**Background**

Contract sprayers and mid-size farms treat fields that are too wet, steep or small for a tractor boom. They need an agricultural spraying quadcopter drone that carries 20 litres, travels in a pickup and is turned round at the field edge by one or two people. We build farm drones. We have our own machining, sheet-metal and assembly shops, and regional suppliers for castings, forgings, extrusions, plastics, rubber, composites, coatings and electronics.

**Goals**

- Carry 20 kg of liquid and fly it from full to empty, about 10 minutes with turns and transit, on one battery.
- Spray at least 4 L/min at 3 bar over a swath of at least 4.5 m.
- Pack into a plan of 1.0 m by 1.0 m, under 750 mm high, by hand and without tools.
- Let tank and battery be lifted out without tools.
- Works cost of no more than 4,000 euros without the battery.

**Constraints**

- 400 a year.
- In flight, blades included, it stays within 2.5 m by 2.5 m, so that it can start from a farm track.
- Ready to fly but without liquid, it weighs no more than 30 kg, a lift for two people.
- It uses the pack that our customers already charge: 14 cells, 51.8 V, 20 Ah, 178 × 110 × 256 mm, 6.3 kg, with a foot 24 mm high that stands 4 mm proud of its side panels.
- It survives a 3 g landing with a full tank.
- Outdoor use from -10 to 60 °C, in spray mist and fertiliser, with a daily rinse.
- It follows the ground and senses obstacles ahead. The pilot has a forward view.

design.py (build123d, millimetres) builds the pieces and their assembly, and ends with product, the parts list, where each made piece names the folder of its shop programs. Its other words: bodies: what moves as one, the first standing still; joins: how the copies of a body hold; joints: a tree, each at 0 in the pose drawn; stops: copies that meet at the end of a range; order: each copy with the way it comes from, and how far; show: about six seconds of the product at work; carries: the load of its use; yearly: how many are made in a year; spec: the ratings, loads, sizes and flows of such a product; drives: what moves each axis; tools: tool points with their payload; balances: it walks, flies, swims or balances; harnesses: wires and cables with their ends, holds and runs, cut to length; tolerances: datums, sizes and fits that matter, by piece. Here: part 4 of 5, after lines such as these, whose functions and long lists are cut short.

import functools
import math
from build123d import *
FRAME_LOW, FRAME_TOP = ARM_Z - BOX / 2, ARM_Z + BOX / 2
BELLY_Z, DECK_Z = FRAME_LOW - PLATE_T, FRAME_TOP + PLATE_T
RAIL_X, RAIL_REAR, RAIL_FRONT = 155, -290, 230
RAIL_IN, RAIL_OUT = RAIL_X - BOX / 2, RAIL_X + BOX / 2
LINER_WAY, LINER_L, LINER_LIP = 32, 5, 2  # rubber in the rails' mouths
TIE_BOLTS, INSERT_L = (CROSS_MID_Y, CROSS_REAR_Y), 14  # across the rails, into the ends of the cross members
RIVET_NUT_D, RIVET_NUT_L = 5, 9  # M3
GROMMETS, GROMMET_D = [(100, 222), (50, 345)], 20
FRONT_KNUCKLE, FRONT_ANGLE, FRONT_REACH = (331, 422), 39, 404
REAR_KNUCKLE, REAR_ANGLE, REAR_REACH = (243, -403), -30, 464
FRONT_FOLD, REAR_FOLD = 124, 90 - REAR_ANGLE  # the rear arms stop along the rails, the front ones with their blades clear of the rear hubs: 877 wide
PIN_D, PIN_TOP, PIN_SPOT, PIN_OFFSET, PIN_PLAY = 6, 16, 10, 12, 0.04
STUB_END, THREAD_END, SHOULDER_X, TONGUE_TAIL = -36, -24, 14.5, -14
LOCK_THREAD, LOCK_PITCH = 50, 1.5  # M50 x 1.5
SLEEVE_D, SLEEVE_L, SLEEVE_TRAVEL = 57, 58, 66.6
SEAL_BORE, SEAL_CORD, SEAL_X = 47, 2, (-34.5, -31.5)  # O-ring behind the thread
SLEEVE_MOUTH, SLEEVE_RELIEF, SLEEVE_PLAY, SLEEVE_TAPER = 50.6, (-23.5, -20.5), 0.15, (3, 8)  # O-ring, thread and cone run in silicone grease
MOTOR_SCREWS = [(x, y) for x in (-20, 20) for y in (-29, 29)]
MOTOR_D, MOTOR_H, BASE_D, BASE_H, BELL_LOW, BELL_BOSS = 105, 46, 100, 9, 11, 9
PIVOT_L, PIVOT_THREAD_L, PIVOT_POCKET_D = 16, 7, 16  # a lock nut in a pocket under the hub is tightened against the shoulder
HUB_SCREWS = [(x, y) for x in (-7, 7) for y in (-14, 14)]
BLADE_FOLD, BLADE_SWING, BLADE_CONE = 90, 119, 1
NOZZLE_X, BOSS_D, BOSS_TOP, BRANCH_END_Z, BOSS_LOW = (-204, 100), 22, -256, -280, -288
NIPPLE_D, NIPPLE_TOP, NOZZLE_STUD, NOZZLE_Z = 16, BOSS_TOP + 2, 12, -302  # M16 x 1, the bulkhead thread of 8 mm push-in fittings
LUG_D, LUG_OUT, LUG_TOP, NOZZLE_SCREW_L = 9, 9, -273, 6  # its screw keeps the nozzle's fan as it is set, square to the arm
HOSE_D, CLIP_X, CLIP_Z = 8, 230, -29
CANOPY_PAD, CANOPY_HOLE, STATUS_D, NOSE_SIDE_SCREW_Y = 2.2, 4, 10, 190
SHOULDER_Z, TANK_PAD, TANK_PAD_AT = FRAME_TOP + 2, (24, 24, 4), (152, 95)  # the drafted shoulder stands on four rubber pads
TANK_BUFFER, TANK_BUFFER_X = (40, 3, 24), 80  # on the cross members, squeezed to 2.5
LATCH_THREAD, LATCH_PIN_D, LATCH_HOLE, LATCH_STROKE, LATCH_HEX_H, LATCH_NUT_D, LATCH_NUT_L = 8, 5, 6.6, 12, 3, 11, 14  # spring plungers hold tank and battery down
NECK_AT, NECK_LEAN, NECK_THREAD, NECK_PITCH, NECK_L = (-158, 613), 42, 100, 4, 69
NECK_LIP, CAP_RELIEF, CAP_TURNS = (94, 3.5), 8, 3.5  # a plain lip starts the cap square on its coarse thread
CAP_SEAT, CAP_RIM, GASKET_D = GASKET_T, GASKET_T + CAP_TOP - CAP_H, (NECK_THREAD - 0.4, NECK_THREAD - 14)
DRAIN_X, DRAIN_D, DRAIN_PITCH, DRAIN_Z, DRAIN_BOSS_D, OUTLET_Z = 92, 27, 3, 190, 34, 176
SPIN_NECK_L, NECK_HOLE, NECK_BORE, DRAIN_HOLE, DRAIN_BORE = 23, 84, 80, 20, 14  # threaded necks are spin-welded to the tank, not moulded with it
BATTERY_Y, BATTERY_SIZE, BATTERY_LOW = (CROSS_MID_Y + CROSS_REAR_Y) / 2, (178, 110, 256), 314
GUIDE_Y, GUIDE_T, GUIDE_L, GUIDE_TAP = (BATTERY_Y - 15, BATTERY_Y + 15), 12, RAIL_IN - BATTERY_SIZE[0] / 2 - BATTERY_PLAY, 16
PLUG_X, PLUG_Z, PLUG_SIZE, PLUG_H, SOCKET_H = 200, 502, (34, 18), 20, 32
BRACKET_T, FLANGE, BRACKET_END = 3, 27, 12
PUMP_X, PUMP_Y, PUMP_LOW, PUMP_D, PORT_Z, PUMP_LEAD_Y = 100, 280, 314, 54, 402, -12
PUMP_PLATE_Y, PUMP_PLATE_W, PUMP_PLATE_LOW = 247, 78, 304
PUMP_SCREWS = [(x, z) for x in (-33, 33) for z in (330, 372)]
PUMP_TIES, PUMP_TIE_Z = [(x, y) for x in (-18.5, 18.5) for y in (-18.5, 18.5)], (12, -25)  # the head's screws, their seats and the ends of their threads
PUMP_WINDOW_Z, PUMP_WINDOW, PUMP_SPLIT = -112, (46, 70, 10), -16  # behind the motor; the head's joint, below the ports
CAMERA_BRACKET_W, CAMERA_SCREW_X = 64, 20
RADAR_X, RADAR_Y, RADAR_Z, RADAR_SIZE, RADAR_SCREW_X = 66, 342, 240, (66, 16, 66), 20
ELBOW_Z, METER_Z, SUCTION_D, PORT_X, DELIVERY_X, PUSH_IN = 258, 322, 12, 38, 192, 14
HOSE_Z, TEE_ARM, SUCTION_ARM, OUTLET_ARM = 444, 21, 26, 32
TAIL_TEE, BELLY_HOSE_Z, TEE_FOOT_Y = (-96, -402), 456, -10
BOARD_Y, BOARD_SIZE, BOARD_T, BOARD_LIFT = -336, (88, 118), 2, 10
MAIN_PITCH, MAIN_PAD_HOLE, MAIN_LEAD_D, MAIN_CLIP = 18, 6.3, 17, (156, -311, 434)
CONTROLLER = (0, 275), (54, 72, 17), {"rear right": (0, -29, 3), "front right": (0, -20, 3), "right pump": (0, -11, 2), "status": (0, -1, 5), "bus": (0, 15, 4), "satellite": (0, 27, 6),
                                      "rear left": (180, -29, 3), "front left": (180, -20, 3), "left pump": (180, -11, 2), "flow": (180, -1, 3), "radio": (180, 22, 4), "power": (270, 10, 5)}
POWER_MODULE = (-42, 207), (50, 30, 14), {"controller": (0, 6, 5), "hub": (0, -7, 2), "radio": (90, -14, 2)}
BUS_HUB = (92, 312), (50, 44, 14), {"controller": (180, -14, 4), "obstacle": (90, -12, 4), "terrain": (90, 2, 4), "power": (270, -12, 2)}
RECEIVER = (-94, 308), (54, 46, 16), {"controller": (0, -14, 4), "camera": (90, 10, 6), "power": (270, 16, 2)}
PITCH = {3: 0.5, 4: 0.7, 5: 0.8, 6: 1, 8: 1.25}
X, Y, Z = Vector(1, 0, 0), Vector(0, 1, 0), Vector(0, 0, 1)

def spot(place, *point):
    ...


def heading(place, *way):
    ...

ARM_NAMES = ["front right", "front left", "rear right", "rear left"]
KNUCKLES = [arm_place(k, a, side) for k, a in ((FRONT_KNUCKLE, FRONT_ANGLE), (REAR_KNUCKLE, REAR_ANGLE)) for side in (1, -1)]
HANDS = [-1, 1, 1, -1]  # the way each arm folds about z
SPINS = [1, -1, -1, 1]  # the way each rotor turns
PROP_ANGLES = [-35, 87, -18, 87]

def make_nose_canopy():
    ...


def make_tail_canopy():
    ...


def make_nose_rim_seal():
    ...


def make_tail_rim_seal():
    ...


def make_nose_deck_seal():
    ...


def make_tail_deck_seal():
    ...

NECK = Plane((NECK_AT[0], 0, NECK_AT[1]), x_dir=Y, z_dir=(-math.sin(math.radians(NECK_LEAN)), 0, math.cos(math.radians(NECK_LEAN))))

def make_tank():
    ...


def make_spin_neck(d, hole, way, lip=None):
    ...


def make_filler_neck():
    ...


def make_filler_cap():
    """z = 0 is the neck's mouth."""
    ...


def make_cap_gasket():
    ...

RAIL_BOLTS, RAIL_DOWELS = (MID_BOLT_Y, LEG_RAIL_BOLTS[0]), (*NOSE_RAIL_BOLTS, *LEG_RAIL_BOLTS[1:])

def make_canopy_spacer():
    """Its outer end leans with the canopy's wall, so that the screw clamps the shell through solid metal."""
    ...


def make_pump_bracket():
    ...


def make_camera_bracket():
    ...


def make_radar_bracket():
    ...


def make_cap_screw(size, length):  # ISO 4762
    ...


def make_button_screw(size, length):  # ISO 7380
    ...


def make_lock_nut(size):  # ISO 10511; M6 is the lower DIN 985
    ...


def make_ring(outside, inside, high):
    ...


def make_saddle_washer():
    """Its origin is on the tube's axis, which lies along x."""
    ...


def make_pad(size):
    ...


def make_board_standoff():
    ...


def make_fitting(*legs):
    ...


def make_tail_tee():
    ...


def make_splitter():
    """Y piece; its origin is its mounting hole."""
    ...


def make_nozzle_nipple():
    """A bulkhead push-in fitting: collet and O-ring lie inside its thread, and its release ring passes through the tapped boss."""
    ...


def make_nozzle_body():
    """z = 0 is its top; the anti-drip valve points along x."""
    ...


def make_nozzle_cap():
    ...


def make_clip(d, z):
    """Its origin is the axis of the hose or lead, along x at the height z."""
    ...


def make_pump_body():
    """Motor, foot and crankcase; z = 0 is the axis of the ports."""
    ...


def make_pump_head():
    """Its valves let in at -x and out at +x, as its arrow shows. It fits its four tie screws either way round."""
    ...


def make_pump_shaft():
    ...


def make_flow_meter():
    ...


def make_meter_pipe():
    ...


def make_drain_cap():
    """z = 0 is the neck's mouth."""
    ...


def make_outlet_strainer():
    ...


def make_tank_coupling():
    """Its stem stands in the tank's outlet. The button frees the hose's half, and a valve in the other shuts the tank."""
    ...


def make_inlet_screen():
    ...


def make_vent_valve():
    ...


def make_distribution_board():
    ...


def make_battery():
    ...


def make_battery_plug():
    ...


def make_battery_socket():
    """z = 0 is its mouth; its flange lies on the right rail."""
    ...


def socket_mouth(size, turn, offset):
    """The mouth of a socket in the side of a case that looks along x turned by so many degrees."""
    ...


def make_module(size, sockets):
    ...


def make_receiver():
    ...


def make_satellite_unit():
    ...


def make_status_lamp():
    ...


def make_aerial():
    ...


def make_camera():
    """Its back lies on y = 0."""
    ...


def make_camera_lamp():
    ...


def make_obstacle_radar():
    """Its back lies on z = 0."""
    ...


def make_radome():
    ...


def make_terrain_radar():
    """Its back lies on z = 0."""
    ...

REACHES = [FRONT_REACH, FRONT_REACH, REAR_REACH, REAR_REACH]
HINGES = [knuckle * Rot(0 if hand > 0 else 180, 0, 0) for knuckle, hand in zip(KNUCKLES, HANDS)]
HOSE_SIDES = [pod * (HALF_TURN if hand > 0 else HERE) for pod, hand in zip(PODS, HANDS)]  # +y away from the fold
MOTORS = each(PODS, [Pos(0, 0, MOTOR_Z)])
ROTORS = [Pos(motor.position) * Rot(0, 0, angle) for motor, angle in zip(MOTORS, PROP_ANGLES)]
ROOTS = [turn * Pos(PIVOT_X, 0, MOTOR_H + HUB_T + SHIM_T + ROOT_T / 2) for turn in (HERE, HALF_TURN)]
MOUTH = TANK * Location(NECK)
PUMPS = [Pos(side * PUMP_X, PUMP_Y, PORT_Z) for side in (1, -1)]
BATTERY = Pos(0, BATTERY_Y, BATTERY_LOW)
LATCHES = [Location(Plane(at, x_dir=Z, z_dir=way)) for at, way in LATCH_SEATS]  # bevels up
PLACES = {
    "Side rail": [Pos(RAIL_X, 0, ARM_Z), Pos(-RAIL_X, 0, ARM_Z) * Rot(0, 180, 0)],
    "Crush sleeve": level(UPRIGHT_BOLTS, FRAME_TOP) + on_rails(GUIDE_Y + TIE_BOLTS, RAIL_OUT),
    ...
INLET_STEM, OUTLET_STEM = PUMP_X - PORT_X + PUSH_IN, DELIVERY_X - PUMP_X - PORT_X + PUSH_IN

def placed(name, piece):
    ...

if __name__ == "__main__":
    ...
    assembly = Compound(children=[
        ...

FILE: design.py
        *placed("Stem bolt", make_button_screw(4, 35)),  # Stem bolt
        *placed("Stem nut", make_lock_nut(4)),  # Stem nut
        *placed("Hose splitter", make_splitter()),  # Hose splitter
        *placed("Splitter screw", make_cap_screw(3, 40)),  # Splitter screw
        *placed("Splitter nut", make_lock_nut(3)),  # Splitter nut
        *placed("Nozzle nipple", make_nozzle_nipple()),  # Nozzle nipple
        *placed("Nozzle body", make_nozzle_body()),  # Nozzle body
        *placed("Nozzle cap", make_nozzle_cap()),  # Nozzle cap
        *placed("Nozzle screw", make_cap_screw(3, NOZZLE_SCREW_L)),  # Nozzle screw
        *placed("Tank pad", make_pad(TANK_PAD)),  # Tank pad
        *placed("Tank buffer", make_pad(TANK_BUFFER)),  # Tank buffer
        *placed("Tank", make_tank()),  # Tank
        *placed("Filler neck", make_filler_neck()),  # Filler neck
        *placed("Drain neck", make_spin_neck(DRAIN_D, DRAIN_HOLE, DRAIN_BORE)),  # Drain neck
        *placed("Filler cap", make_filler_cap()),  # Filler cap
        *placed("Cap gasket", make_cap_gasket()),  # Cap gasket
        *placed("Vent valve", make_vent_valve()),  # Vent valve
        *placed("Inlet screen", make_inlet_screen()),  # Inlet screen
        *placed("Drain cap", make_drain_cap()),  # Drain cap
        *placed("Outlet strainer", make_outlet_strainer()),  # Outlet strainer
        *placed("Tank coupling", make_tank_coupling()),  # Tank coupling
        *placed("Pump bracket", make_pump_bracket()),  # Pump bracket
        *placed("Bracket bolt", make_button_screw(4, 12)),  # Bracket bolt
        *placed("Bracket nut", make_lock_nut(4)),  # Bracket nut
        *placed("Pump body", make_pump_body()),  # Pump body
        *placed("Pump head", make_pump_head()),  # Pump head
        *placed("Pump head screw", make_cap_screw(3, 35)),  # Pump head screw
        *placed("Pump shaft", make_pump_shaft()),  # Pump shaft
        *placed("Pump screw, thread lock", make_button_screw(3, 8)),  # Pump screw, thread lock
        *placed("Suction tee", make_fitting((-Z, SUCTION_ARM, SUCTION_D), (X, INLET_STEM, -SUCTION_D), (-X, INLET_STEM, -SUCTION_D))),  # Suction tee
        *placed("Flow meter", make_flow_meter()),  # Flow meter
        *placed("Flow meter pipe", make_meter_pipe()),  # Flow meter pipe
        *placed("Suction elbow", make_fitting((Z, SUCTION_ARM, SUCTION_D), (-Y, SUCTION_ARM, SUCTION_D))),  # Suction elbow
        *placed("Delivery tee", make_fitting((-X, OUTLET_STEM, -SUCTION_D), (X, TEE_ARM, HOSE_D), (Y, TEE_ARM, HOSE_D))),  # Delivery tee
        *placed("Delivery elbow", make_fitting((X, OUTLET_STEM, -SUCTION_D), (-Y, TEE_ARM, HOSE_D))),  # Delivery elbow
        *placed("Tail tee", make_tail_tee()),  # Tail tee
        *placed("Tee screw", make_button_screw(3, 8)),  # Tee screw
        *placed("Main lead clip", make_clip(MAIN_LEAD_D, MAIN_CLIP[2])),  # Main lead clip
        *placed("Belly hose clip", make_clip(HOSE_D, BELLY_HOSE_Z)),  # Belly hose clip
        *placed("Hose clip", make_clip(HOSE_D, HOSE_Z)),  # Hose clip
        *placed("Camera bracket", make_camera_bracket()),  # Camera bracket
        *placed("Camera", make_camera()),  # Camera
        *placed("Camera lamp", make_camera_lamp()),  # Camera lamp
        *placed("Camera screw", make_button_screw(3, 10)),  # Camera screw
        *placed("Radar bracket", make_radar_bracket()),  # Radar bracket
        *placed("Radar bolt", make_cap_screw(4, 30)),  # Radar bolt
        *placed("Saddle washer", make_saddle_washer()),  # Saddle washer
        *placed("Radar nut", make_lock_nut(4)),  # Radar nut
        *placed("Obstacle radar", make_obstacle_radar()),  # Obstacle radar
        *placed("Radome", make_radome()),  # Radome
        *placed("Terrain radar", make_terrain_radar()),  # Terrain radar
        *placed("Radar screw", make_button_screw(3, 10)),  # Radar screw
        *placed("Aerial", make_aerial()),  # Aerial
        *placed("Distribution board", make_distribution_board()),  # Distribution board
        *placed("Board standoff", make_board_standoff()),  # Board standoff
        *placed("Board screw", make_button_screw(3, 6)),  # Board screw
        *placed("Flight controller", make_module(*CONTROLLER[1:])),  # Flight controller
        *placed("Power module", make_module(*POWER_MODULE[1:])),  # Power module
        *placed("Bus hub", make_module(*BUS_HUB[1:])),  # Bus hub
        *placed("Receiver", make_receiver()),  # Receiver
        *placed("Satellite unit", make_satellite_unit()),  # Satellite unit
        *placed("Status lamp", make_status_lamp()),  # Status lamp
        *placed("Battery socket", make_battery_socket()),  # Battery socket
        *placed("Battery plug", make_battery_plug()),  # Battery plug
        *placed("Battery", make_battery()),  # Battery
        *placed("Nose rim seal", make_nose_rim_seal()),  # Nose rim seal
        *placed("Tail rim seal", make_tail_rim_seal()),  # Tail rim seal
        *placed("Nose deck seal", make_nose_deck_seal()),  # Nose deck seal
        *placed("Tail deck seal", make_tail_deck_seal()),  # Tail deck seal
        *placed("Nose canopy", make_nose_canopy()),  # Nose canopy
        *placed("Tail canopy", make_tail_canopy()),  # Tail canopy
        *placed("Canopy pad", make_ring(9, 4, CANOPY_PAD)),  # Canopy pad
        *placed("Canopy spacer", make_canopy_spacer()),  # Canopy spacer
        *placed("Canopy side screw", make_cap_screw(3, 10)),  # Canopy side screw
        *placed("Canopy end screw", make_cap_screw(3, 16)),  # Canopy end screw
    ])


# ================================================================ the product
def made(folder, material, finish, **more):
    return {"folder": folder, "material": material, "finish": finish, **more}


def bought(name, material, finish, grams, **more):
    return {"bought": name, "material": material, "finish": finish, "grams": grams, **more}


def standard(name):
    """A2-70. Screws with neither lock nut nor thread lock have a nylon patch (DIN 267-28), as liquid lock cracks ASA and PC."""
    return {"bought": name, "material": "stainless steel A2", "finish": "stainless steel"}


def xyz(point):
    return [round(v, 4) for v in Vector(point)]


def thread(male, d, start, end, pitch=None):
    return {"male": male, "d": d, "pitch": pitch or PITCH[d], "from": xyz(start), "to": xyz(end)}


MOTOR_UNIT = "brushless outrunner motor 9620, 100 KV, 14S, 5.6 N m continuous, 3500 W peak, sensorless, two sealed 6901 bearings"
PUMP_UNIT = "diaphragm pump with brushless motor 14S 60 W and its controller, 3.5 L/min, 8 bar, FKM diaphragm, reversible head"
NOZZLE_UNIT = "flat fan nozzle 110-015 with anti-drip valve, bayonet cap and M16 x 1 bulkhead push-in nipple for 8 mm hose"
BATTERY_UNIT = "smart lithium battery 14S 51.8 V 20 Ah with protection board, thermistor and carrying strap"
METER_UNIT = "turbine flow meter 0.5 to 10 L/min, 12 mm stems, 5 V"
CAMERA_UNIT = "pilot's camera with two LED lamps, 12 V 6 W"
RADAR_UNIT = "obstacle radar 24 GHz, CAN, 12 V 2 W"
TANK_LATCH_UNIT = "indexing plunger M8 with knob, rest position and return spring of 4 to 10 N, 40 mm guide, non-rotating 5 mm pin with adjustable bevel, 12 mm stroke"
BATTERY_LATCH_UNIT = "indexing plunger M8 with knob and return spring of 4 to 10 N, non-rotating 5 mm pin with adjustable bevel, 12 mm stroke"
PUMP_FOOT = PUMP_PLATE_Y + BRACKET_T - PUMP_Y
FORK_THREAD = [thread(True, LOCK_THREAD, X * THREAD_END, X * SEAL_X[1], LOCK_PITCH)]
DRAIN_THREAD = [thread(False, DRAIN_D, Z * (SPIN_NECK_L - 2), (0, 0, 0), DRAIN_PITCH)]
RADAR_THREADS = [thread(False, 3, (x, 0, 0), (x, 0, 8)) for x in (-RADAR_SCREW_X, RADAR_SCREW_X)]
LATCH_THREADS = [thread(True, LATCH_THREAD, (0, 0, 0), -Z * LATCH_NUT_L)]

PIECES = {
    "Side rail": made("side_rail", "aluminium 6063-T6", "black anodised"),
    "Crush sleeve": made("crush_sleeve", "aluminium 6061-T6", "aluminium"),
    "Dowel sleeve": made("dowel_sleeve", "aluminium 7075-T6", "aluminium"),
    "Rail liner": bought("open cable bush for 40 x 1.5 square tube", "rubber EPDM", "black rubber", 3),
    "Frame washer": bought("thick washer DIN 7349 M4", "stainless steel", "stainless steel", 1.2),
    "Side washer": standard("ISO7089 M4"),
    "Rivet nut": bought("rivet nut M3, flush head, knurled", "stainless steel", "stainless steel", 0.8, threads=[thread(False, 3, (0, 0, 0), Z * RIVET_NUT_L)]),
    "Cross member": made("cross_member", "aluminium 6063-T6", "black anodised"),
    "Tube insert": bought("ribbed insert for 40 x 20 x 1.5 tube, with a brass M4 thread", "PA6-GF30", "black plastic", 8, threads=[thread(False, 4, (0, 0, 0), -Z * INSERT_L)]),
    "Tie bolt, thread lock": standard("ISO4762 M4x55"),

    "Nose belly plate": made("nose_belly_plate", "aluminium 6061-T6", "black anodised"),
    "Tail belly plate": made("tail_belly_plate", "aluminium 6061-T6", "black anodised"),
    "Nose deck": made("nose_deck", "aluminium 6061-T6", "black anodised"),
    "Tail deck": made("tail_deck", "aluminium 6061-T6", "black anodised"),
    "Plate post": made("plate_post", "aluminium 6061-T6", "black anodised"),
    "Post screw, thread lock": standard("ISO7380 M4x10"),
    "Front stub": made("front_stub", "aluminium 6061-T6", "black anodised"),
    "Rear stub": made("rear_stub", "aluminium 6061-T6", "black anodised"),
    "Stub bung": bought("split cable bung for 40 x 2 square tube, bore 9.8", "rubber EPDM", "black rubber", 8),
    "Frame bolt": standard("ISO4762 M4x50"),
    "Dowel bolt": standard("ISO4762 M4x55"),
    "Frame nut": standard("ISO10511 M4"),
    "Grommet": bought("EPDM cable grommet, hole 20, bore 15, panel 2", "rubber EPDM", "black rubber", 1.5),
    "Main grommet": bought("EPDM cable boot, hole 40, for a 17 mm bundle, panel 2", "rubber EPDM", "black rubber", 6),
    "Leg socket": made("leg_socket", "aluminium 6061-T6", "black anodised"),
    "Socket bolt, thread lock": standard("ISO4762 M4x55"),
    "Skid": made("skid", "aluminium 6061-T6", "black anodised"),
    "Foot sleeve": made("foot_sleeve", "rubber EPDM", "dark grey rubber"),
    "Skid bolt": standard("ISO4762 M4x35"),
    "Skid nut": standard("ISO10511 M4"),
    "Brace": made("brace", "aluminium 6061-T6", "black anodised"),
    "Brace clamp": made("brace_clamp", "PA6-GF30", "black plastic"),
    "Brace bolt": standard("ISO7380 M4x30"),
    "Brace nut": standard("ISO10511 M4"),
    "Cage bar": made("cage_bar", "aluminium 6061-T6", "black anodised"),
    "Battery ramp": made("battery_ramp", "aluminium 5052-H32", "black anodised"),
    "Cage bolt, thread lock": standard("ISO4762 M4x55"),
    "Cage floor": made("cage_floor", "aluminium 5052-H32", "black anodised"),
    "Battery shoe": made("battery_shoe", "PA6-GF30", "black plastic"),
    "Shoe screw": standard("ISO10642 M3x10"),
    "Shoe nut": standard("ISO10511 M3"),
    "Cage screw": standard("ISO4762 M3x16"),
    "Cage nut": standard("ISO10511 M3"),
    "Battery guide": made("battery_guide", "acetal (POM)", "black plastic"),
    "Latch nut": bought("rivet nut M8, flush head, knurled", "aluminium", "aluminium", 2, threads=[thread(False, LATCH_THREAD, (0, 0, 0), Z * LATCH_NUT_L)]),
    "Tank latch": bought(TANK_LATCH_UNIT, "stainless steel", "stainless steel", 7, threads=LATCH_THREADS),
    "Tank latch pin": bought(TANK_LATCH_UNIT, "stainless steel", "stainless steel", 14),
    "Battery latch": bought(BATTERY_LATCH_UNIT, "stainless steel", "stainless steel", 4.5, threads=LATCH_THREADS),
    "Battery latch pin": bought(BATTERY_LATCH_UNIT, "stainless steel", "stainless steel", 9),
    "Guide bolt": standard("ISO4762 M4x55"),
    "Front hinge fork": made("front_hinge_fork", "aluminium 6061-T6", "black anodised", threads=FORK_THREAD),
    "Rear hinge fork": made("rear_hinge_fork", "aluminium 6061-T6", "black anodised", threads=FORK_THREAD),
    "Fork screw, thread lock": standard("ISO4762 M4x10"),
    "Sleeve O-ring": {"bought": "ORING 47x2", "material": "rubber EPDM"},
    "Hinge pin": made("hinge_pin", "stainless steel 303", "stainless steel"),
    "Pin screw, thread lock": standard("ISO7380 M4x8"),
    "Friction washer": bought("polyurethane washer 6 x 12 x 2, 90 Shore A", "rubber PU", "black rubber", 0.2),
    "Hinge tongue": made("hinge_tongue", "aluminium 6061-T6", "black anodised"),
    "Lock sleeve": made("lock_sleeve", "aluminium 6061-T6", "black anodised", threads=[thread(False, LOCK_THREAD, X * SEAL_X[1], X * SLEEVE_RELIEF[0], LOCK_PITCH)]),
    "Sleeve stop ring": {"bought": "ORING 39x4", "material": "rubber EPDM"},
    "Front arm tube": bought("carbon fibre tube 40 x 37 x 414, 3K twill", "carbon fibre", "#1c1c1e plastic", 118),
    "Rear arm tube": bought("carbon fibre tube 40 x 37 x 474, 3K twill", "carbon fibre", "#1c1c1e plastic", 135),
    "Tube pin": made("tube_pin", "stainless steel 304", "stainless steel"),
    "Arm hose clip": bought("band clip for a 40 mm tube and an 8 mm hose", "PA6", "black plastic", 3),
    "Motor clamp": made("motor_clamp", "aluminium 6063-T6", "black anodised"),
    "Key screw, thread lock": standard("ISO7380 M4x8"),
    "Pinch bolt": standard("ISO4762 M4x20"),
    "Pinch nut": standard("ISO10511 M4"),
    "Controller housing": made("controller_housing", "aluminium 6061-T6", "black anodised"),
    "Lead bush": bought("EPDM cable sleeve with a collar, hole 24, bore 20", "rubber EPDM", "black rubber", 2),
    "Motor controller": bought("sensorless brushless speed controller (ESC) 14S 80 A, 150 A peak, potted", "FR4", "#1d4a33 plastic", 85),
    "Housing lid": made("housing_lid", "aluminium 6061-T6", "black anodised"),
    "Cover gasket": made("cover_gasket", "foam", "black rubber"),
    "Capacitor cover": made("capacitor_cover", "PA6-GF30", "black plastic"),
    "Cover screw": standard("ISO4762 M3x12"),
    "Arm lamp": bought("LED arm lamp for a 40 mm tube, green, 12 V 1 W", "PC", "#8ff0c0 plastic", 18),
    "Motor base": bought(MOTOR_UNIT, "aluminium", "black anodised", 140, threads=[thread(False, 4, (x, y, 0), (x, y, BASE_H)) for x, y in MOTOR_SCREWS]),
    "Motor stator": bought(MOTOR_UNIT, "electrical steel", "steel", 288),
    "Motor winding": bought(MOTOR_UNIT, "copper", "copper", 177),
    "Motor gland": bought(MOTOR_UNIT, "silicone rubber", "black rubber", 4),
    "Motor bearing": bought(MOTOR_UNIT, "stainless steel", "steel", 11),
    "Motor bell": bought(MOTOR_UNIT, "aluminium and steel", "black anodised", 288, threads=[thread(False, 4, (x, y, MOTOR_H), (x, y, MOTOR_H - BELL_BOSS)) for x, y in HUB_SCREWS]),
    "Motor screw, thread lock": standard("ISO4762 M4x35"),
    "Hub": made("hub", "aluminium 6061-T6", "aluminium"),
    "Hub cap": made("hub_cap", "aluminium 6061-T6", "aluminium"),
    "Hub screw, thread lock": standard("ISO7380 M4x30"),
    "Propeller blade CCW": bought("folding propeller blade 36 x 11 inch, CCW", "carbon fibre", "#3a3d44 plastic", 105),
    "Propeller blade CW": bought("folding propeller blade 36 x 11 inch, CW", "carbon fibre", "#3a3d44 plastic", 105),
    "Pivot washer": bought("acetal washer 8.2 x 24 x 0.5", "acetal", "white plastic", 0.3),
    "Disc spring": bought("disc spring DIN 2093 C16, 16 x 8.2 x 0.4", "stainless spring steel 301", "stainless steel", 0.5, flexible=True),
    "Pivot bolt": bought("low-head shoulder screw 8 x 16 for folding propellers, M6 thread 7 long", "stainless steel", "stainless steel", 10, threads=[thread(True, 6, -Z * PIVOT_L, -Z * (PIVOT_L + PIVOT_THREAD_L))]),
    "Pivot nut": bought("hexagon lock nut DIN 985 M6, nyloc", "stainless steel A2", "stainless steel", 2.4, threads=[thread(False, 6, (0, 0, 0), Z * 4)]),
    "Hanger head": made("hanger_head", "PA6-GF30", "black plastic"),
    "Hanger washer": standard("ISO7089 M4"),
    "Hanger bolt": standard("ISO4762 M4x30"),
    "Hanger nut": standard("ISO10511 M4"),
    "Hanger stem": made("hanger_stem", "aluminium 6063-T6", "black anodised"),
    "Hanger fork": made("hanger_fork", "PA6-GF30", "black plastic"),
    "Stem bolt": standard("ISO7380 M4x35"),
    "Stem nut": standard("ISO10511 M4"),
    "Hose splitter": bought("push-in Y fitting, 8 mm hose, 10 bar", "PBT", "black plastic", 14),
    "Splitter screw": standard("ISO4762 M3x40"),
    "Splitter nut": standard("ISO10511 M3"),
    "Nozzle nipple": bought(NOZZLE_UNIT, "aluminium", "aluminium", 21, threads=[thread(True, NIPPLE_D, Z * BOSS_LOW, Z * (NIPPLE_TOP - 3), 1)]),
    "Nozzle body": bought(NOZZLE_UNIT, "acetal", "black plastic", 20),
    "Nozzle cap": bought(NOZZLE_UNIT, "acetal", "#f5cf12 plastic", 6),
    "Nozzle screw": standard("ISO4762 M3x6"),
    "Tank pad": bought("self-adhesive rubber pad 24 x 24 x 4", "rubber EPDM", "black rubber", 2.7),
    "Tank buffer": bought("self-adhesive foam pad 40 x 24 x 3 with a sliding film", "foam", "black rubber", 0.5),
    "Tank": made("tank", "HDPE", "#f0f0ee plastic"),
    "Filler neck": made("filler_neck", "HDPE", "#f0f0ee plastic", threads=[thread(True, NECK_THREAD, -Z * 2 * NECK_LIP[1], -Z * SPIN_NECK_L, NECK_PITCH)]),
    "Drain neck": bought("spin-weld tank fitting, male M27 x 3", "HDPE", "#f0f0ee plastic", 9, threads=[thread(True, DRAIN_D, (0, 0, 0), -Z * SPIN_NECK_L, DRAIN_PITCH)]),
    "Filler cap": made("filler_cap", "PP", "black plastic", threads=[thread(False, NECK_THREAD, Z * CAP_RIM, Z * (CAP_SEAT - CAP_RELIEF), NECK_PITCH)]),
    "Cap gasket": made("cap_gasket", "rubber EPDM", "black rubber"),
    "Vent valve": bought("press-in tank vent valve for an 8 mm hole", "rubber EPDM", "light grey rubber", 1),
    "Inlet screen": bought("filler basket strainer 87 mm, 50 mesh", "PP", "white plastic", 18),
    "Drain cap": bought("tank cap M27 x 3 with EPDM seal", "PP", "black plastic", 9, threads=DRAIN_THREAD),
    "Outlet strainer": bought("tank outlet M27 x 3 with swivel nut, EPDM seal, 50 mesh thimble strainer and 12 mm push-in elbow", "PP", "black plastic", 28, threads=DRAIN_THREAD),
    "Tank coupling": bought("self-sealing quick coupling with a 12 mm stem, for 12 mm hose", "acetal", "black plastic", 16),
    "Pump bracket": made("pump_bracket", "aluminium 5052-H32", "black anodised"),
    "Bracket bolt": standard("ISO7380 M4x12"),
    "Bracket nut": standard("ISO10511 M4"),
    "Pump body": bought(PUMP_UNIT, "PP and aluminium", "black plastic", 200, threads=[thread(False, 3, (x, PUMP_FOOT, z - PORT_Z), (x, PUMP_FOOT + 6, z - PORT_Z)) for x, z in PUMP_SCREWS]
                        + [thread(False, 3, (x, y, PUMP_SPLIT), (x, y, PUMP_TIE_Z[1])) for x, y in PUMP_TIES]),
    "Pump head": bought(PUMP_UNIT, "PP", "black plastic", 62),
    "Pump head screw": standard("ISO4762 M3x35"),
    "Pump shaft": bought(PUMP_UNIT, "stainless steel", "steel", 70),
    "Pump screw, thread lock": standard("ISO7380 M3x8"),
    "Suction tee": bought("push-in tee 12 mm with two plug-in stems", "PBT", "black plastic", 22),
    "Flow meter": bought(METER_UNIT, "acetal", "light grey plastic", 25),
    "Flow meter pipe": bought(METER_UNIT, "brass", "brass", 45),
    "Suction elbow": bought("push-in elbow 12 mm", "PBT", "black plastic", 18),
    "Delivery tee": bought("push-in tee 8 mm with a 12 mm plug-in stem, 10 bar", "PBT", "black plastic", 14),
    "Delivery elbow": bought("push-in elbow 8 mm with a 12 mm plug-in stem, 10 bar", "PBT", "black plastic", 10),
    "Tail tee": bought("push-in tee 8 mm with a mounting foot, 10 bar", "PBT", "black plastic", 14, threads=[thread(False, 3, (0, TEE_FOOT_Y, BELLY_Z - BELLY_HOSE_Z), Y * TEE_FOOT_Y)]),
    "Tee screw": standard("ISO7380 M3x8"),
    "Main lead clip": bought("self-adhesive stand-off clip for a 17 mm bundle", "PA6", "black plastic", 4),
    "Belly hose clip": bought("self-adhesive clip for an 8 mm hose", "PA6", "black plastic", 1),
    "Hose clip": bought("self-adhesive stand-off clip for an 8 mm hose", "PA6", "black plastic", 2),
    "Camera bracket": made("camera_bracket", "aluminium 5052-H32", "black anodised"),
    "Camera": bought(CAMERA_UNIT, "PC", "black plastic", 80, threads=[thread(False, 3, (x, 0, 0), (x, 8, 0)) for x in (-CAMERA_SCREW_X, CAMERA_SCREW_X)]),
    "Camera lamp": bought(CAMERA_UNIT, "PC", "#f4f0d0 plastic", 5),
    "Camera screw": standard("ISO7380 M3x10"),
    "Radar bracket": made("radar_bracket", "aluminium 5052-H32", "black anodised"),
    "Radar bolt": standard("ISO4762 M4x30"),
    "Saddle washer": bought("saddle washer M4 for a 16 mm tube", "aluminium", "black anodised", 1.6),
    "Radar nut": standard("ISO10511 M4"),
    "Obstacle radar": bought(RADAR_UNIT, "PC", "black plastic", 80, threads=RADAR_THREADS),
    "Radome": bought(RADAR_UNIT, "PC", "grey plastic", 8),
    "Terrain radar": bought("terrain-following radar 24 GHz, CAN, 12 V 2 W", "PC", "black plastic", 95, threads=RADAR_THREADS),
    "Radar screw": standard("ISO7380 M3x10"),
    "Aerial": bought("whip aerial 2.4 GHz, M6 stud, with coax lead", "PC", "black plastic", 10, threads=[thread(True, 6, (0, 0, 0), Z * 4, 0.75)]),
    "Distribution board": made("distribution_board", "FR4", "green"),
    "Board standoff": bought("hexagon standoff M3 x 10, female", "stainless steel", "stainless steel", 1.5, threads=[thread(False, 3, (0, 0, 0), Z * BOARD_LIFT)]),
    "Board screw": standard("ISO7380 M3x6"),
    "Flight controller": bought("crop-spraying flight controller with inertial sensors and barometer, 5 V 3 W", "aluminium", "dark grey anodised", 90),
    "Power module": bought("power module 14S to 5 V 3 A and 12 V 3 A", "aluminium", "black anodised", 42),
    "Bus hub": bought("CAN bus hub 12 V", "PC", "black plastic", 35),
    "Receiver": bought("radio and video link 2.4 GHz with cooling fan, 12 V 4 W", "aluminium", "black anodised", 70),
    "Satellite unit": bought("GNSS receiver with compass, 5 V 0.5 W", "PC", "black plastic", 40),
    "Status lamp": bought("status LED module 5 V 0.5 W", "PC", "#ff7a30 plastic", 12),
    "Battery socket": bought("anti-spark battery socket, two poles, 180 A 80 V, 300 A peak, with mounting flange", "PA6", "black plastic", 45),
    "Battery plug": bought("anti-spark battery plug, two poles, 180 A 80 V, 300 A peak", "PA6", "#e8a21c plastic", 35),
    "Battery": bought(BATTERY_UNIT, "PC-ABS", "#e4e7ea plastic", 6320),
    "Nose rim seal": made("nose_rim_seal", "foam", "black rubber"),
    "Tail rim seal": made("tail_rim_seal", "foam", "black rubber"),
    "Nose deck seal": made("nose_deck_seal", "foam", "black rubber"),
    "Tail deck seal": made("tail_deck_seal", "foam", "black rubber"),
    "Nose canopy": made("nose_canopy", "ASA", "#f7dc0c plastic"),
    "Tail canopy": made("tail_canopy", "ASA", "#f7dc0c plastic"),
    "Canopy pad": bought("self-adhesive rubber washer 4 x 9", "rubber EPDM", "black rubber", 0.2),
    "Canopy spacer": made("canopy_spacer", "aluminium 6061-T6", "aluminium"),
    "Canopy side screw": standard("ISO4762 M3x10"),
    "Canopy end screw": standard("ISO4762 M3x16"),
}


def every(*names):
    return [f"{name}-{k + 1}" for name in names for k in range(len(PLACES[name]))]


def share(k, *names, among=4):
    """The copies that belong to arm k (or to one of another number of like sub-assemblies)."""
    return [copy for name in names for n in [len(PLACES[name]) // among] for copy in every(name)[k * n:(k + 1) * n]]


ARMS = range(4)
STUBS, FORKS, TUBES = every("Front stub", "Rear stub"), every("Front hinge fork", "Rear hinge fork"), every("Front arm tube", "Rear arm tube")
FOLDS = [FRONT_FOLD, FRONT_FOLD, REAR_FOLD, REAR_FOLD]
BLADES = [share(k // 2, "Propeller blade CCW" if spin > 0 else "Propeller blade CW", among=2) for k, spin in enumerate(SPINS)]
MOTOR_FIXED = ["Motor base", "Motor stator", "Motor winding", "Motor gland", "Motor bearing"]
ON_ARM = ["Hinge tongue", "Friction washer", "Sleeve stop ring", "Tube pin", "Arm hose clip", "Motor clamp", "Key screw, thread lock", "Pinch bolt", "Pinch nut", "Controller housing", "Lead bush",
          "Motor controller", "Housing lid", "Cover gasket", "Capacitor cover", "Cover screw", "Arm lamp", *MOTOR_FIXED, "Motor screw, thread lock", "Hanger head", "Hanger washer", "Hanger bolt", "Hanger nut",
          "Hanger stem", "Hanger fork", "Stem bolt", "Stem nut", "Hose splitter", "Splitter screw", "Splitter nut", "Nozzle nipple", "Nozzle body", "Nozzle cap", "Nozzle screw"]
UNLOCKED = 360 * (THREAD_END - SEAL_X[1]) / LOCK_PITCH  # off the fork's thread; from there the sleeve slides back along the arm
ARM_ANGLES = [FRONT_ANGLE, 180 - FRONT_ANGLE, REAR_ANGLE, 180 - REAR_ANGLE]


def stowed(k):
    """Before arm k folds, its sleeve is run back and both blades lie along it."""
    name = ARM_NAMES[k]
    turn = (ARM_ANGLES[k] - PROP_ANGLES[k]) % 180 - 90
    way = 1 if math.sin(math.radians(PROP_ANGLES[k] + turn - ARM_ANGLES[k])) > 0 else -1
    return {f"{name} lock.turn": UNLOCKED, f"{name} lock.slide": SLEEVE_TRAVEL, f"{name} rotor": turn, f"{name} blade 1": way * BLADE_FOLD, f"{name} blade 2": -way * BLADE_FOLD}


BODIES, JOINTS, STOPS, DRIVES = {"frame": every("Side rail")}, [], [], []
for k, name in enumerate(ARM_NAMES):
    arm, sleeve, rotor = f"{name} arm", f"{name} sleeve", f"{name} rotor"
    BODIES[arm] = [TUBES[k], *share(k, *ON_ARM)]
    BODIES[sleeve] = share(k, "Lock sleeve")
    BODIES[rotor] = share(k, "Motor bell", "Hub", "Hub cap", "Hub screw, thread lock", "Pivot washer", "Disc spring", "Pivot bolt", "Pivot nut")
    JOINTS += [{"name": f"{name} fold", "type": "hinge", "on": "frame", "moves": arm, "at": xyz(spot(HINGES[k], 0, PIN_OFFSET, 0)), "axis": [0, 0, HANDS[k]], "range": [0, FOLDS[k]],
                "after": stowed(k), "holds_by": [share(k, "Friction washer")[0], FORKS[k]]},  # in flight the sleeve locks it
               {"name": f"{name} lock", "type": "turn-slide", "on": arm, "moves": sleeve, "at": xyz(KNUCKLES[k].position), "axis": xyz(heading(KNUCKLES[k], 1, 0, 0)),
                "range": [0, SLEEVE_TRAVEL]},  # over its first 7.5 mm the sleeve screws on the fork's thread
               {"name": rotor, "type": "hinge", "on": arm, "moves": rotor, "at": xyz(MOTORS[k].position), "axis": [0, 0, 1]}]
    STOPS += [{"joint": f"{name} fold", "at": end, "between": [*share(k, "Hinge tongue"), FORKS[k]]} for end in (0, FOLDS[k])]
    DRIVES += [{"joint": rotor, "by": share(k, "Motor stator", "Motor bell"), "rated": 5.6, "peak": 8, "speed": 4200 * 6}]  # 59 and 84 A at 0.095 N m/A
    for b, blade in enumerate(BLADES[k]):
        BODIES[f"{name} blade {b + 1}"] = [blade]
        JOINTS += [{"name": f"{name} blade {b + 1}", "type": "hinge", "on": rotor, "moves": f"{name} blade {b + 1}", "at": xyz((ROTORS[k] * ROOTS[b]).position), "axis": [0, 0, 1],
                    "range": [-BLADE_SWING, BLADE_SWING], "holds_by": [share(k, "Pivot washer")[2 * b + 1], blade]}]
for k, name in enumerate(("right pump", "left pump")):
    BODIES[name] = [f"Pump shaft-{k + 1}"]
    JOINTS += [{"name": name, "type": "hinge", "on": "frame", "moves": name, "at": xyz(PUMPS[k].position), "axis": [0, 0, 1]}]
    DRIVES += [{"joint": name, "by": share(k, "Pump body", "Pump shaft", among=2), "rated": 0.15, "peak": 0.4, "speed": 3000 * 6}]
BODIES["battery"], BODIES["battery plug"] = every("Battery"), every("Battery plug")
BODIES["filler cap"] = every("Filler cap", "Cap gasket", "Vent valve")
for name, seat, body, pin in zip(("right tank latch", "left tank latch", "battery latch"), LATCHES, every("Tank latch", "Battery latch"), every("Tank latch pin", "Battery latch pin")):
    BODIES[name] = [pin]
    JOINTS += [{"name": name, "type": "slide", "on": "frame", "moves": name, "at": xyz(seat.position), "axis": xyz(heading(seat, 0, 0, 1)), "range": [0, LATCH_STROKE], "holds_by": [body, pin]}]
    STOPS += [{"joint": name, "at": end, "between": [pin, body]} for end in (0, LATCH_STROKE)]
JOINTS += [{"name": "battery", "type": "slide", "on": "frame", "moves": "battery", "at": xyz(BATTERY.position), "axis": [0, 0, 1], "range": [0, 280], "after": {"battery latch": LATCH_STROKE},
            "holds_by": "hand", "comes_out": True},
           {"name": "battery plug", "type": "slide", "on": "battery", "moves": "battery plug", "at": [PLUG_X, BATTERY_Y, PLUG_Z], "axis": [0, 0, 1], "range": [0, 20], "loose": True},  # it sticks in the frame's socket, and hangs on the battery only by its lead
           {"name": "filler cap", "type": "screw", "on": "frame", "moves": "filler cap", "at": xyz(MOUTH.position), "axis": xyz(NECK.z_dir), "pitch": NECK_PITCH, "range": [0, 360 * CAP_TURNS], "comes_out": True}]
STOPS += [{"joint": "battery", "at": 0, "between": ["Battery-1", "Battery shoe-1"]}]

RAILS, CROSSES = every("Side rail"), every("Cross member")
SLEEVED = dict(zip(every("Crush sleeve"), sorted(STUBS * 2) + RAILS * len(RAIL_BOLTS) + sorted(CROSSES * 2) + RAILS * len(GUIDE_Y + TIE_BOLTS)))
PINNED = dict(zip(every("Dowel sleeve"), sorted(STUBS[:2] * 2) + RAILS * 2 + sorted(STUBS[2:] * 2) + RAILS * 2))
PLUGGED = dict(zip(every("Rail liner", "Tube insert"), sorted(RAILS * 2) + sorted(CROSSES[1:] * 2)))
RIVETED = dict(zip(every("Rivet nut", "Latch nut"), [*RAILS, *RAILS, "Cage floor-1"]))
JOINS = [*[[sleeve, box, "glue"] for sleeve, box in SLEEVED.items()],  # epoxy
         *[[copy, box, "press"] for copy, box in (PINNED | PLUGGED).items()],
         *[[nut, wall, "crimp"] for nut, wall in RIVETED.items()],
         *[["Tank-1", pad, "rests"] for pad in every("Tank pad")], ["Inlet screen-1", "Filler neck-1", "rests"], ["Vent valve-1", "Filler cap-1", "snap"], ["Main grommet-1", "Tail belly plate-1", "snap"],
         *[[sleeve, f"Skid-{k // 2 + 1}", "press"] for k, sleeve in enumerate(every("Foot sleeve"))],
         *[[neck, "Tank-1", "weld"] for neck in every("Filler neck", "Drain neck")],  # spin-welded
         *[[a, b, "press"] for a, b in (("Suction tee-1", "Pump head-1"), ("Suction tee-1", "Pump head-2"), ("Flow meter pipe-1", "Suction tee-1"), ("Flow meter pipe-1", "Suction elbow-1"),
                                        ("Delivery tee-1", "Pump head-1"), ("Delivery elbow-1", "Pump head-2"), ("Tank coupling-1", "Outlet strainer-1"))],  # stems in push-in collets, which a finger releases
         *[[unit, "Nose deck-1", "glue"] for unit in every("Flight controller", "Power module", "Bus hub", "Receiver", "Satellite unit", "Nose deck seal")],  # adhesive tape
         *[[copy, "Tail belly plate-1", "glue"] for copy in every("Status lamp", "Main lead clip", "Tail rim seal")], ["Nose rim seal-1", "Nose belly plate-1", "glue"], ["Tail deck seal-1", "Tail deck-1", "glue"],
         *[[pad, on, "glue"] for pad, on in zip(every("Tank pad", "Tank buffer"), RAILS * 2 + sorted(CROSSES[:2] * 2))],
         *[[clip, on, "glue"] for clip, on in zip(every("Belly hose clip", "Hose clip"), ("Tail belly plate-1", "Nose belly plate-1", "Nose belly plate-1", "Side rail-2", "Side rail-2"))],
         *[[pad, on, "glue"] for pad, on in zip(every("Canopy spacer", "Canopy pad"), every("Plate post")[:4] + RAILS + every("Plate post")[4:])]]
for k, tube in enumerate(TUBES):
    n = k + 1
    JOINS += [[f"Stub bung-{n}", STUBS[k], "press"], [f"Sleeve stop ring-{n}", tube, "press"], [f"Lead bush-{n}", f"Controller housing-{n}", "press"],  # rubber, squeezed in and stretched on
              [tube, f"Hinge tongue-{n}", "glue"], [f"Arm hose clip-{n}", tube, "clamp"], [f"Motor clamp-{n}", tube, "clamp"], [f"Arm lamp-{n}", tube, "glue"],
              [f"Motor controller-{n}", f"Controller housing-{n}", "glue"], [f"Housing lid-{n}", f"Controller housing-{n}", "glue"],  # heat-conducting adhesive; flange sealant
              *[[f"Hanger stem-{n}", socket, "glue"] for socket in share(k, "Hanger head", "Hanger fork")],  # epoxy fills the sockets' draft
              *[[pin, f"Hinge tongue-{n}", "glue"] for pin in share(k, "Tube pin")]]  # the tube's epoxy


# ---- Order of assembly
def put(copies, way=None, travel=60):
    return [{"put": copies, "from": xyz(way), "travel": travel} if way else {"put": copies}]


def drive_in(copies, travel=14):
    """Screws, nuts and rings, each along its own axis; those that come the same way share a step."""
    ways = {}
    for copy in copies:
        name, _, n = copy.rpartition("-")
        ways.setdefault(tuple(xyz(heading(PLACES[name][int(n) - 1], 0, 0, 1))), []).append(copy)
    return [step for way, same in ways.items() for step in put(same, way, travel)]


def aside(name, steps, way, travel=60):
    return [{"group": name, "steps": steps}, *put([f"@{name}"], way, travel)]


def fitted(box):
    """A box section with all that is pressed, bonded or riveted into it."""
    return [*put([box]), *[step for held in (SLEEVED | PINNED, RIVETED, PLUGGED) for step in drive_in([copy for copy in held if held[copy] == box], 45)]]


def arm_steps(k):
    """On the bench, with both ends open: the motor controller's leads are drawn through before lamp and bung shut them."""
    out = heading(KNUCKLES[k], 1, 0, 0)
    return aside(f"{ARM_NAMES[k]} arm", [
        *put(share(k, "Hinge tongue")), *put([TUBES[k]], out), *drive_in(share(k, "Tube pin"), 50), *drive_in(share(k, "Friction washer")),
        *aside(f"{ARM_NAMES[k]} stub", [*fitted(STUBS[k]), *put([FORKS[k]], out), *drive_in(share(k, "Fork screw, thread lock")), *put(share(k, "Sleeve O-ring"), out)], -out),
        *drive_in(share(k, "Hinge pin"), 40), *drive_in(share(k, "Pin screw, thread lock")),
        *put(share(k, "Lock sleeve"), out, REACHES[k] + 80), *put(share(k, "Sleeve stop ring"), out, REACHES[k]), *put(share(k, "Arm hose clip"), out, 300),
        *put(share(k, "Motor clamp"), out, 80), *drive_in(share(k, "Key screw, thread lock")), *drive_in(share(k, "Pinch bolt"), 25), *drive_in(share(k, "Pinch nut")),
        *put(share(k, "Controller housing"), Z), *put(share(k, "Lead bush"), Z), *put(share(k, "Motor controller"), Z), *put(share(k, "Arm lamp"), out, 20), *put(share(k, "Stub bung"), -out)], Z)


def pump_steps(k, way):
    """Its head is set with the arrow pointing the way that the pump stands from the middle."""
    return aside(f"pump {k + 1}", [*put(share(k, "Pump body", "Pump shaft", among=2)), *put([f"Pump head-{k + 1}"], Z), *drive_in(share(k, "Pump head screw", among=2), 40)], way)


def propeller_steps(k):
    washers = share(k, "Pivot washer")
    return aside(f"{ARM_NAMES[k]} propeller", [*put(share(k, "Hub")), *put(washers[::2], Z), *put(BLADES[k], Z), *put(washers[1::2], Z), *put(share(k, "Disc spring"), Z), *put(share(k, "Hub cap"), Z),
                                               *drive_in(share(k, "Pivot bolt"), 25), *drive_in(share(k, "Pivot nut"))], Z)


ORDER = [*put(every("Nose belly plate", "Tail belly plate")), *put(every("Grommet")[:4], Z), *put(["Main grommet-1"], -Z), *put(every("Nose rim seal", "Tail rim seal"), -Z),
         *put(every("Board standoff"), Z), *drive_in(every("Board screw")[:4]), *put(["Distribution board-1"], Z), *drive_in(every("Board screw")[4:]),
         *put(["Tail tee-1"], -Z), *drive_in(["Tee screw-1"]), *put(["Status lamp-1"], Z),
         *put(every("Plate post"), Z), *drive_in(share(0, "Post screw, thread lock", among=2)),
         *put(every("Pump bracket"), -Z), *drive_in(every("Bracket bolt")[:4]), *drive_in(every("Bracket nut")[:4]),
         *aside("pumps", [*put(["Suction tee-1"]), *pump_steps(0, X), *pump_steps(1, -X),
                          *put(["Flow meter-1", "Flow meter pipe-1"], -Z), *put(["Suction elbow-1"], -Z), *put(["Delivery tee-1"], X), *put(["Delivery elbow-1"], -X)], Y, 140),
         *drive_in(every("Pump screw, thread lock")),
         *aside("camera", [*put(["Camera bracket-1"]), *put(every("Camera", "Camera lamp"), Y), *drive_in(every("Camera screw"))], -Z),
         *drive_in(every("Bracket bolt")[4:]), *drive_in(every("Bracket nut")[4:]),
         *[step for box in RAILS + CROSSES for step in aside(box.lower(), fitted(box), Z)],
         *drive_in(every("Side washer")[:4]), *drive_in(every("Tie bolt, thread lock"), 60),
         *[step for k in ARMS for step in arm_steps(k)], *put(every("Aerial"), -Z),
         *put(every("Nose deck", "Tail deck"), Z), *put(every("Grommet")[4:], Z), *drive_in(share(1, "Post screw, thread lock", among=2)),
         *drive_in(every("Frame washer")), *drive_in(every("Frame bolt", "Dowel bolt"), 60), *drive_in(every("Frame nut")),
         *put(every("Leg socket"), -Z), *drive_in(every("Socket bolt, thread lock"), 60),
         *put(every("Cage bar"), -Z), *put(every("Battery ramp"), Z), *drive_in(every("Cage bolt, thread lock"), 60),
         *aside("cage floor", [*fitted("Cage floor-1"), *put(every("Battery shoe"), Z), *drive_in(every("Shoe screw")), *drive_in(every("Shoe nut"))], -Z),
         *drive_in(every("Cage screw"), 20), *drive_in(every("Cage nut")),
         *put(every("Battery guide"), Z), *put(["Battery socket-1"], X), *drive_in(every("Side washer")[4:]), *drive_in(every("Guide bolt"), 60),
         *[step for k in (0, 1) for step in aside(f"skid {k + 1}", [*put([f"Skid-{k + 1}"]), {"put": share(k, "Foot sleeve", among=2), "along": f"Skid-{k + 1}"}], -Z)],
         *drive_in(every("Skid bolt"), 40), *drive_in(every("Skid nut")),
         *put(["Brace-1"], Y), *drive_in(every("Brace clamp"), 20), *drive_in(every("Brace bolt"), 35), *drive_in(every("Brace nut")),
         *drive_in(every("Saddle washer")),
         *aside("radars", [*put(["Radar bracket-1"]), *put(["Obstacle radar-1", "Radome-1"], Y), *put(["Terrain radar-1"], -Z), *drive_in(every("Radar screw"))], -Z, 90),
         *drive_in(every("Radar bolt"), 35), *drive_in(every("Radar nut")),
         *put(every("Flight controller", "Power module", "Bus hub", "Receiver", "Satellite unit"), Z), *put(every("Hose clip", "Belly hose clip", "Main lead clip"), -Z, 30),
         *put(every("Housing lid"), Z), *[step for k in ARMS for step in put(share(k, *MOTOR_FIXED, "Motor bell"), Z)], *drive_in(every("Motor screw, thread lock"), 40),
         *put(every("Cover gasket"), Z), *put(every("Capacitor cover"), Z), *drive_in(every("Cover screw")),
         *put(every("Hanger head"), -Z), *drive_in(every("Hanger washer")), *drive_in(every("Hanger bolt"), 35), *drive_in(every("Hanger nut")),
         *put(every("Hanger stem"), -Z), *put(every("Hanger fork"), -Z), *drive_in(every("Stem bolt"), 40), *drive_in(every("Stem nut")),
         *[step for k in ARMS for step in put(share(k, "Hose splitter"), heading(HOSE_SIDES[k], 0, 1, 0))], *drive_in(every("Splitter screw"), 45), *drive_in(every("Splitter nut")),
         *[step for k in range(8) for step in put(share(k, "Nozzle nipple", "Nozzle body", "Nozzle cap", among=8), -Z)], *drive_in(every("Nozzle screw")),
         *put(every("Tank pad"), Z), *put(every("Tank buffer")[:2], -Y, 20), *put(every("Tank buffer")[2:], Y, 20),
         *aside("tank", [*put(["Tank-1"]), *drive_in(every("Filler neck", "Drain neck")), *put(every("Drain cap"), -Z), *put(["Outlet strainer-1"], -Z, 100), *put(["Tank coupling-1"], Y),
                         *put(["Inlet screen-1"], NECK.z_dir)], Z, 360),
         *[step for k, way in enumerate((X, -X)) for step in put(share(k, "Tank latch", "Tank latch pin", among=2), way)],
         *aside("filler cap", [*put(["Filler cap-1"]), *put(["Cap gasket-1"], -NECK.z_dir), *put(["Vent valve-1"], NECK.z_dir)], NECK.z_dir),
         *put(every("Nose deck seal", "Tail deck seal"), Z), *drive_in(every("Canopy pad", "Canopy spacer")),
         *put(every("Nose canopy", "Tail canopy"), Z, 140), *drive_in(every("Canopy side screw", "Canopy end screw"), 20),
         *[step for k in ARMS for step in propeller_steps(k)], *drive_in(every("Hub screw, thread lock"), 35),
         *put(every("Battery"), Z, 280), *put(every("Battery latch", "Battery latch pin"), -X, 25), *put(["Battery plug-1"], Z, 20)]


# ---- Wiring and hoses
# VBAT, 51.8 V (58.8 full), 120 A in loaded hover, 275 A peak: battery > battery lead > anti-spark plug, which is the isolator and cuts all drives > main lead > distribution board J1
#   rotor motors, 32 A each (68 A peak): J2..J5 > arm harness, AWG12 > motor controller > phase leads, AWG10, 47 A; sensorless, no brake. Throttle and speed return: arm harness > flight controller
#   pump motors, 1.2 A each: J6, J7 (4 A fuses) > pump harness > the pump's own controller. Throttle: pump harness > flight controller
#   power module, 0.6 A: J8 (4 A fuse) > avionics feed
# 5 V 3 A from the power module: flight controller, and through it satellite unit, status lamp and flow meter, each on the lead of its name
# 12 V 3 A from the power module: bus hub > both radars (CAN); receiver with its fan > camera and lamps
# 12 V from each motor controller: arm lamp
SIDES = {"right": 1, "left": -1}
UNITS = {"Flight controller": CONTROLLER, "Power module": POWER_MODULE, "Bus hub": BUS_HUB, "Receiver": RECEIVER}
COLOURS = {"GND": "black", "+5V": "red", "+12V": "red", "CANH": "yellow", "CANL": "green", "PWM": "white", "RPM": "yellow", "TX": "blue", "RX": "white", "SCL": "yellow", "SDA": "green",
           "SBUS": "yellow", "RED": "orange", "GREEN": "green", "BLUE": "blue", "VSENSE": "white", "FLOW": "yellow", "TD+": "orange", "TD-": "white", "RD+": "green", "RD-": "blue"}
JACKETS = {3: (0.05, 2.9), 4: (0.08, 3.3), 5: (0.08, 3.5), 6: (0.08, 3.8)}  # by the number of cores: mm2 of each, and the diameter over all
INNER_LANE, OUTER_LANE, OVER_DECK, UNDER_BELLY = RAIL_X - 13, RAIL_X + 10, DECK_Z + 7, BELLY_Z - 7
OPEN_FRAME, FITTED = "Aerial-2", "Satellite unit-1"  # the frame's leads are laid and tied before the decks go on, and plugged once the avionics stand there
CUTS = {"battery lead": [190], "main lead": [145, 205], "avionics feed": [120, 520, 125], "status lamp": [200, 520, 180], "flow meter": [345], "controller supply": [39], "hub supply": [160], "radio supply": [65],
        "bus": [36], "radio": [35], "satellite unit": [70], "camera": [180], "radars": [60, 85, 275, 90, 160, 170], "right aerial": [390], "left aerial": [300], "suction hose": [205],
        "tail hose": [214, 150, 328], "front right hose": [464, 244], "front left hose": [174, 180, 515, 244], "rear right hose": [207, 378, 304], "rear left hose": [393, 304],
        **{name: cuts for side in SIDES for name, cuts in ((f"front {side} arm", [730, 55, 516, 120, 170]), (f"rear {side} arm", [685, 60, 70, 520, 170]), (f"{side} pump", [180, 140, 520, 100, 205]))},
        **{f"{arm} {name}": [cut] for arm in ARM_NAMES for name, cut in (("phases", 29), ("lamp", 72), ("inner nozzle", 271), ("outer nozzle", 171))}}


def end(on, by, at, out, **more):
    return {"on": on, "by": by, "at": xyz(at), "out": xyz(out), **more}


def port(unit, name):
    middle, size, sockets = UNITS[unit]
    mouth = socket_mouth(size, *sockets[name][:2])
    return end(f"{unit}-1", f"JST GH {sockets[name][2]}", mouth.origin + (*middle, DECK_Z), mouth.z_dir, row=xyz(mouth.x_dir), keyed="printed flag", after=FITTED)


def outlet(ref):
    return {"board": "Distribution board-1", "ref": ref, "fitted_in_place": True, "keyed": "printed flag"}


def hold(at, along, **by):
    return {"at": xyz(at), "along": xyz(along), **by}


def clip(n, name="Hose clip"):
    place = PLACES[name][n - 1]
    return hold(place.position, heading(place, 1, 0, 0), by=f"{name}-{n}")


def harness(name, after, ends, runs, holds=None, **content):
    """Each run is (cover, end or hold, points ..., end or hold ...); CUTS gives its free lengths in turn."""
    cuts, laid = iter(CUTS.get(name, ())), []
    for cover, *stations in runs:
        via = [item for station in stations[:-1] for item in ([station, next(cuts, 0)] if isinstance(station, str) else [xyz(station)])] + stations[-1:]
        laid.append({"via": via, "cover": cover} if cover else via)
    return {"name": name, "after": after, "ends": ends, "holds": holds or {}, "runs": laid, **content}


def signals(a, b, nets, amps=0.05, first=1):
    return [[net, f"{a}.{first + k}", f"{b}.{k + 1}", f"AWG26 {COLOURS[net]} silicone", amps if net[0] == "+" or net == "GND" else 0.01] for k, net in enumerate(nets.split())]


def supply(a, b, size, amps, plus="VBAT", pins=(1, 2)):
    return [[net, f"{a}.{pin}", f"{b}.{pin}", f"{size} {colour} silicone", amps] for pin, net, colour in zip(pins, ("GND", plus), ("black", "red"))]


def link(name, a, b, nets, amps, *points, after=FITTED):
    return harness(name, after, {"a": a, "b": b}, [("twisted", "a", *points, "b")], wires=signals("a", "b", nets, amps))


def jacketed(a, b, nets, amps=0.05, first=1):
    """The spray-proof round cable that a sensor or a motor controller comes with."""
    cores = [[net, str(first + k), str(k + 1), COLOURS[net], load] for k, (net, *_, load) in enumerate(signals(a, b, nets, amps))]
    section, d = JACKETS[len(cores)]
    return {"kind": f"{len(cores)}x{section} PUR cable", "d": d, "from": a, "to": b, "cores": cores}


def own_lead(name, a, b, nets, amps, *points, after=FITTED, holds=None):
    return harness(name, after, {"a": a, "b": b}, [(None, "a", *points, "b")], holds, cables=[jacketed("a", "b", nets, amps)])


def hose(name, after, a, b, stations, holds=None, d=HOSE_D):
    ends = {key: end(on, "fitting", Vector(mouth) - out * PUSH_IN, out) for key, (on, mouth, out) in zip("ab", (a, b))}
    return harness(name, after, ends, [(None, "a", *stations, "b")], holds,
                   cables=[{"kind": f"clear PU hose {d}x{round(d * 0.66)}", "d": d, "from": "a", "to": "b"}])


def sided(side, *points):
    return [p if isinstance(p, str) else (side * p[0], *p[1:]) for p in points]


def through(grommet, lane, *heights):
    """Points in a right-hand grommet, each lead in a lane of its own."""
    return [tuple(Vector(*GROMMETS[grommet], z) + (X * 4).rotate(Axis.Z, 72 * lane)) for z in heights]


def in_rail(z):
    """Forward through the right rail, held in each of its mouths, and round its front end."""
    return [(RAIL_IN - 8, RAIL_REAR - 15, z), "aft", *[(INNER_LANE, y, z) for y in (BATTERY_Y, -50, 100)], "fore", (RAIL_IN - 7, RAIL_FRONT + 16, z), (RAIL_IN - 21, RAIL_FRONT + 8, z)]


def in_liners(side, z, x=RAIL_X - LINER_WAY / 2 + 2):
    """A dab of silicone holds each lead to the rubber in the rail's mouths."""
    liners = share(int(side < 0), "Rail liner", among=2)
    return {name: hold((side * x, y, z), Y, by="glue", on=liner) for name, y, liner in zip(("fore", "aft"), (RAIL_FRONT - 2, RAIL_REAR + 2), liners)}


def to_controller(lane, name):
    """From the deck's rear grommet to a socket of the flight controller."""
    y = port("Flight controller", name)["at"][1]
    return [*through(0, lane, FRAME_TOP - 3, OVER_DECK), (82, (y + GROMMETS[0][1]) / 2, OVER_DECK + 8), (52, y, OVER_DECK)]
